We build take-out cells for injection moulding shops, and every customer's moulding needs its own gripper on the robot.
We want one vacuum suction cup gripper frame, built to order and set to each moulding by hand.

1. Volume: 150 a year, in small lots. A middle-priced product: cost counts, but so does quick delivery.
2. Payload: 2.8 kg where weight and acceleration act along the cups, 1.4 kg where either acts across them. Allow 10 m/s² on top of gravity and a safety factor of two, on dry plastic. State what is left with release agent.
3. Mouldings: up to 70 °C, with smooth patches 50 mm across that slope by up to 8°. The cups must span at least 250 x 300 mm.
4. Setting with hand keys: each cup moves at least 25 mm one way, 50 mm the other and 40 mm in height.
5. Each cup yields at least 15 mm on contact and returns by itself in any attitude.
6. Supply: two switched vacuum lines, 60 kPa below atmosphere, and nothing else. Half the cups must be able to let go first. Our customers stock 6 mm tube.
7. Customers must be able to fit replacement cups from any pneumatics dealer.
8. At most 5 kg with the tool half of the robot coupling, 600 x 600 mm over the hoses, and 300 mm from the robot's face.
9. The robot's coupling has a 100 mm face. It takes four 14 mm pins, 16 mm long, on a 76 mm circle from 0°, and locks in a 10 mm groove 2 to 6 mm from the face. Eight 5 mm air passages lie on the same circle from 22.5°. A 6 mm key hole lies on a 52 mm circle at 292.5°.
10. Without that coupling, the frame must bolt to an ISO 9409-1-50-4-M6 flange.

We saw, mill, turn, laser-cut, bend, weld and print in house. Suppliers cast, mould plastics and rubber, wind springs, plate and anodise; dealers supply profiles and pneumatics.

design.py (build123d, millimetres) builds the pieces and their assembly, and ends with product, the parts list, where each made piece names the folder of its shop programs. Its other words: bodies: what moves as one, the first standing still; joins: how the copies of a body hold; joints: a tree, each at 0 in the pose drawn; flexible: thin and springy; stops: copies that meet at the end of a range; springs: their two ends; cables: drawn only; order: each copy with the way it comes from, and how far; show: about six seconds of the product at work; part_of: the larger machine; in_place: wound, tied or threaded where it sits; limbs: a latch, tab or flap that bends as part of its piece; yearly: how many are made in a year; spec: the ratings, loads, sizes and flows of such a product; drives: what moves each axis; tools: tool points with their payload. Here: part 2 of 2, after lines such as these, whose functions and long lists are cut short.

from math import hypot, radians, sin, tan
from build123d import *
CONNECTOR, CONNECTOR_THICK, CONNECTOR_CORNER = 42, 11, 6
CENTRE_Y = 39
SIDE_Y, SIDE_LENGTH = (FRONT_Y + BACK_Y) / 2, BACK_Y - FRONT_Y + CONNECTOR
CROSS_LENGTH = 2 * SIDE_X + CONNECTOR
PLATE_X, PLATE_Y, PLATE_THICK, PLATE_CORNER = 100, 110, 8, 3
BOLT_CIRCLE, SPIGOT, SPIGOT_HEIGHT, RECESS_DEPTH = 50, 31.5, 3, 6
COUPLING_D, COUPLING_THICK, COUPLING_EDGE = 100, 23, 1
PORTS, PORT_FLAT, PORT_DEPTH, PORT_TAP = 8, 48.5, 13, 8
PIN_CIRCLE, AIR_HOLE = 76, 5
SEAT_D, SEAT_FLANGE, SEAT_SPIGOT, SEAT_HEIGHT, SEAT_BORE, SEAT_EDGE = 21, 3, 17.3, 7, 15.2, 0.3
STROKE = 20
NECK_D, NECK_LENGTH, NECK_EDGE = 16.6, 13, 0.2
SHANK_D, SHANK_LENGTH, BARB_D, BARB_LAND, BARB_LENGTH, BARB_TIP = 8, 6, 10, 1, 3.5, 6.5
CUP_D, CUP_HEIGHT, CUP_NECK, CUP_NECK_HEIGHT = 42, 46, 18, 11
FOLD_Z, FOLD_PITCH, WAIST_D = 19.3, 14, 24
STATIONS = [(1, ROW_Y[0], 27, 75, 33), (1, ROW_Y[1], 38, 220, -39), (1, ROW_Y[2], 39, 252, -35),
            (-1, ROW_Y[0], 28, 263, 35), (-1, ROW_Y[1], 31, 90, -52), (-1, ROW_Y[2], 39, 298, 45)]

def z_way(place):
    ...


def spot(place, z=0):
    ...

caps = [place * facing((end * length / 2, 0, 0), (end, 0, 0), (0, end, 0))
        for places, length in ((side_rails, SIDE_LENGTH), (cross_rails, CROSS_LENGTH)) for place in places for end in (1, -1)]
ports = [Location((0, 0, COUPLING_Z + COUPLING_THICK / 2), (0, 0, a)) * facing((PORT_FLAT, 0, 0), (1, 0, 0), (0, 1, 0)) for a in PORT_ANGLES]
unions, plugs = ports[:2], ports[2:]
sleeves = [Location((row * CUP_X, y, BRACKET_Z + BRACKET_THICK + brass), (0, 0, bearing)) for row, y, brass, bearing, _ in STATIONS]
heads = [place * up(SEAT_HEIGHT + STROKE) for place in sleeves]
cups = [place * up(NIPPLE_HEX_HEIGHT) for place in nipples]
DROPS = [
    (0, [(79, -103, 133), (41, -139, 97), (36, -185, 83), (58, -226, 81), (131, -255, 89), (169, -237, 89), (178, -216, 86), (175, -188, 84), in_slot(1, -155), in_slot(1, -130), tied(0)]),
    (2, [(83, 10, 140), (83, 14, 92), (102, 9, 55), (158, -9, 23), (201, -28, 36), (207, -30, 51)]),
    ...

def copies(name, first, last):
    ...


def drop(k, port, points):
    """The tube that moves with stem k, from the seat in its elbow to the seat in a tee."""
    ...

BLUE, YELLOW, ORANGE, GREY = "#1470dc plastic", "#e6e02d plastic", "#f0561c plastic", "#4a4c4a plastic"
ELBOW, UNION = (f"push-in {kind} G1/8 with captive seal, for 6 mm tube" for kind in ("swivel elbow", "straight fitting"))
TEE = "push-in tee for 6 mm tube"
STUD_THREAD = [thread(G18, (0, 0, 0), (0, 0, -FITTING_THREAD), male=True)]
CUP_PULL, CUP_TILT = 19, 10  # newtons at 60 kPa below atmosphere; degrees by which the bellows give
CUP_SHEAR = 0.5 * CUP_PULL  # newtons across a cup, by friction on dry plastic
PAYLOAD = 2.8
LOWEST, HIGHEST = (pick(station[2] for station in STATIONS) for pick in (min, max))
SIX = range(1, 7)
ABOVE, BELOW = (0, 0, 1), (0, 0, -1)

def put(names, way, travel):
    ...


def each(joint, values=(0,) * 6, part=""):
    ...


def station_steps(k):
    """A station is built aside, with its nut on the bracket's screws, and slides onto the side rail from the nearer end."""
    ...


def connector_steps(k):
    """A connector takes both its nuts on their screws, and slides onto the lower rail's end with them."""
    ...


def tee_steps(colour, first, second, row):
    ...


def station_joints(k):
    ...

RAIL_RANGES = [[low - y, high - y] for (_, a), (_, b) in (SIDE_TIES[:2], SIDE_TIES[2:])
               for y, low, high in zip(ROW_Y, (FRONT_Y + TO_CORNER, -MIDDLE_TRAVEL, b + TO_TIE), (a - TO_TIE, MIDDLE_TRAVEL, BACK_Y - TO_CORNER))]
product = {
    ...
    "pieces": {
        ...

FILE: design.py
        "Plate screw": {"bought": "ISO4762 M5x16", "finish": "zinc steel"},
        "Clamp screw": {"bought": "ISO4762 M5x25", "finish": "zinc steel"},
        "Pin screw": {"bought": "ISO4762 M5x20", "finish": "zinc steel"},
        "Coupling screw": {"bought": "ISO10642 M6x20", "finish": "zinc steel"},
        "Dowel": {"bought": "ISO2338 6x14"},
        "Key pin": {"bought": "ISO2338 6x20"},
        "Bush": {"bought": "polymer plain bearing 15 x 17 x 20, ISO 3547", "material": "acetal (POM)", "finish": "dark grey plastic", "grams": 1.5},  # a filled compound
        "End cap": {"bought": "push-in end cap for 25 x 25 slotted profile, with ribbed pegs", "material": "PA6", "finish": "black plastic", "grams": 2.2},
        "Seal": {"bought": "polyamide sealing washer G1/4", "material": "PA6", "finish": "#dcdcd8 plastic", "grams": 0.2},  # a hard seal, clamped by the nipple
        "Elbow stud": {"bought": ELBOW, "material": "brass", "finish": "nickel", "grams": 8, "threads": STUD_THREAD},
        "Elbow body": {"bought": ELBOW, "material": "PBT", "finish": GREY, "grams": 3},
        "Elbow ring": {"bought": ELBOW, "material": "acetal (POM)", "finish": ORANGE, "grams": 0.4},
        "Tee body": {"bought": TEE, "material": "PBT", "finish": GREY, "grams": 7},
        "Tee ring": {"bought": TEE, "material": "acetal (POM)", "finish": ORANGE, "grams": 0.4},
        "Union body": {"bought": UNION, "material": "brass", "finish": "nickel", "grams": 12, "threads": STUD_THREAD},
        "Union ring": {"bought": UNION, "material": "acetal (POM)", "finish": ORANGE, "grams": 0.4},
        "Port plug": {"bought": "blanking plug G1/8 with captive seal", "material": "brass", "finish": "nickel", "grams": 6, "threads": STUD_THREAD},
        "Cable tie": {"bought": "cable tie 3.6 x 200, cut flush", "material": "PA6", "finish": "#77787a plastic", "grams": 0.6, "flexible": True},
        "Tee tie": {"bought": "cable tie 3.6 x 200, cut flush", "material": "PA6", "finish": "#77787a plastic", "grams": 0.6, "flexible": True},
        **{f"{name} {use}": {"bought": f"polyurethane tube 6 x 4, {name.lower()}, {use}", "material": "TPU", "finish": colour, "flexible": True}
           for name, colour in (("Blue", BLUE), ("Yellow", YELLOW)) for use in ("feed", "link")},
    },
    "bodies": {
        "frame": ["Coupling body-1"],
        **{f"carriage {k}": [f"Bracket nut-{k}", f"Twin washer-{k}", *copies("Bracket screw", 2 * k - 1, 2 * k)] for k in SIX},
        **{f"bracket {k}": [f"Bracket-{k}", f"Clamp screw-{k}"] for k in SIX},
        **{f"sleeve {k}": [f"{name}-{k}" for name in ("Sleeve", "Bush", "Seat ring", "Spring")] for k in SIX},
        **{f"stem {k}": [f"{name}-{k}" for name in ("Rod", "Head", "Tail stop", "Seal", "Nipple", "Cup", "Elbow stud", "Elbow body", "Elbow ring")] for k in SIX},
    },
    "joins": [
        *[[f"End cap-{2 * n + end}", name, "press"] for n, name in enumerate(copies("Side rail", 1, 2) + copies("Cross rail", 1, 4)) for end in (1, 2)],
        *[[f"Bush-{k}", f"Sleeve-{k}", "press"] for k in SIX],
        *[[f"Cup-{k}", f"Nipple-{k}", "snap"] for k in SIX],
        *[[f"Rod-{k}", f"{name}-{k}", "glue"] for k in SIX for name in ("Head", "Tail stop")],  # screwed in, with locking compound
        *[[f"Cable tie-{k}", name, "tie"] for k, name in enumerate(["Side rail-1"] * 2 + ["Side rail-2"] + ["Cross rail-2"] * 2, 1)],
        ["Tee tie-1", "Side rail-2", "tie"], ["Tee tie-1", "Tee body-4", "tie"],
        # Each fitting holds its tube by a toothed collet and seals it by an O-ring; the ring lets it go
        *[[f"{name}-1", fitting, "press"] for name, fittings in (("Blue feed", ("Union body-1", "Tee body-2")), ("Blue link", copies("Tee body", 1, 2)),
                                                                 ("Yellow feed", ("Union body-2", "Tee body-4")), ("Yellow link", copies("Tee body", 3, 4))) for fitting in fittings],
        ["Dowel-1", "Coupling body-1", "press"], ["Key pin-1", "Coupling body-1", "press"],
        ["Label-1", "Cross rail-2", "glue"],
    ],
    "joints": [joint for k in SIX for joint in station_joints(k)],
    "stops": [
        *[{"joint": f"stem {k}", "at": at, "between": [f"{a}-{k}", f"{b}-{k}"]} for k in SIX for at, a, b in ((0, "Tail stop", "Sleeve"), (STROKE, "Head", "Seat ring"))],
        *[{"joint": f"rail {k}", "at": RAIL_RANGES[k - 1][end], "between": [f"Bracket nut-{k}", f"Limit screw-{first + end}"]} for k, first in ((2, 1), (5, 3)) for end in (0, 1)],
    ],
    "limbs": [{"name": f"bellows {k}", "of": f"Cup-{k}", "box": [(-CUP_D, -CUP_D, FOLD_Z + FOLD_PITCH / 2), (CUP_D, CUP_D, CUP_HEIGHT + 1)],
               "at": spot(cups[k - 1], FOLD_Z + FOLD_PITCH / 2), "axis": (1, 0, 0), "range": [-CUP_TILT, CUP_TILT]} for k in SIX],
    "springs": [{"copy": f"Spring-{k}", "from": [f"sleeve {k}", spot(sleeves[k - 1], SEAT_FLANGE)], "to": [f"stem {k}", spot(heads[k - 1], NECK_LENGTH)]} for k in SIX],
    # Supply: two vacuum lines from the robot, 60 kPa below atmosphere, through two air holes of the coupling. There are no electrics.
    # Blue: union 1, tee 2, then cup 3 and tee 1, which feeds cups 1 and 2. Yellow: union 2, tee 4, then cup 6 and tee 3, which feeds cups 4 and 5.
    "cables": [drop(k, *way) for k, way in enumerate(DROPS, 1)],
    "tools": [{"on": f"Cup-{k}", "at": spot(cups[k - 1], CUP_HEIGHT), "payload_kg": round(PAYLOAD / 6, 2)} for k in SIX],  # along the stems; half of it across them
    "drives": [],  # every axis is sprung or set by hand; the robot that carries the tool moves it
    # No nut lies loose in a slot: each hangs on its two screws, half a turn slack, while the slot slides over it, and is drawn tight once the piece is in place.
    # Every steel screw goes in with medium-strength locking compound. The six drop tubes are pushed in with the feeds, before the ties are drawn.
    "order": [
        {"put": ["Coupling body-1"]},
        put(copies("Coupling pin", 1, 4), BELOW, 10), put(copies("Pin screw", 1, 4), ABOVE, 30), put("Key pin-1", BELOW, 10),
        *[put(f"Port plug-{k}", z_way(place), 10) for k, place in enumerate(plugs, 1)],
        *[put([f"Union body-{k}", f"Union ring-{k}"], z_way(place), 10) for k, place in enumerate(unions, 1)],
        put("Dowel-1", ABOVE, 10), put("Adapter plate-1", ABOVE, 12), put(copies("Coupling screw", 1, 4), ABOVE, 25),
        put(copies("Plate nut", 1, 2), ABOVE, 10), put(copies("Plate screw", 1, 4), BELOW, 20), put(copies("Cross rail", 1, 2), (1, 0, 0), (CROSS_LENGTH + PLATE_X) / 2 + 5),
        *[step for k in (1, 2, 3, 4) for step in connector_steps(k)], put(copies("Side rail", 1, 2), (0, 1, 0), SIDE_LENGTH / 2 + CENTRE_Y + CONNECTOR),
        *station_steps(2), *station_steps(5), put(copies("Limit screw", 1, 4), ABOVE, 20),
        *[step for k in (1, 3, 4, 6) for step in station_steps(k)],
        *[step for k in (5, 6, 7, 8) for step in connector_steps(k)], put(copies("Cross rail", 3, 4), (1, 0, 0), CROSS_LENGTH + 5),
        *[put(f"End cap-{k}", z_way(place), 10) for k, place in enumerate(caps, 1)],
        *tee_steps("Blue", 1, 2, 1), *tee_steps("Yellow", 3, 4, -1),
        {"put": ["Blue feed-1", "Yellow feed-1"], "in_place": "threaded"},
        {"put": [*copies("Cable tie", 1, 5), "Tee tie-1"], "in_place": "tied"},
        put("Label-1", ABOVE, 5),
    ],
    "show": [
        {"move": {**each("slot", [-14, -8, -12] * 2), **each("rail", [-10, 8, -14] * 2), **each("clamp", [-8] * 6, ".slide"), **each("clamp", [10] * 6, ".turn")}, "seconds": 1.1},
        {"move": {**each("slot"), **each("rail"), **each("clamp", part=".slide"), **each("clamp", part=".turn")}, "seconds": 1.1},
        {"move": each("stem", [brass - LOWEST for _, _, brass, *_ in STATIONS]), "seconds": 0.7},
        {"move": {**each("stem", [STROKE + brass - HIGHEST for _, _, brass, *_ in STATIONS]), **each("bellows", [CUP_TILT * row for row, *_ in STATIONS])}, "seconds": 0.6},
        {"move": {**each("stem", [STROKE] * 6), **each("bellows")}, "seconds": 0.7},
        {"move": each("stem", [0] * 3), "seconds": 0.9},
        {"move": each("stem"), "seconds": 0.9},
    ],
    "spec": {
        "mates": [["Coupling body-1", f"PCD {PIN_CIRCLE}"], ["Adapter plate-1", f"PCD {BOLT_CIRCLE}"]],
        "grams": 4050,
        "loads": [{"on": f"Cup-{k}", "newtons": newtons, "way": way, "at": spot(cups[k - 1], SHANK_LENGTH)} for newtons, way in ((CUP_PULL, ABOVE), (CUP_SHEAR, (0, 1, 0))) for k in SIX],
        "flows": [{"of": "air", "bar": -0.6, "in": spot(cups[k - 1], FOLD_Z), "out": spot(ports[k > 3] * Location((0, 1 - COUPLING_THICK / 2, PIN_CIRCLE / 2 - PORT_FLAT))), "bore": 3.5} for k in SIX],
    },
}
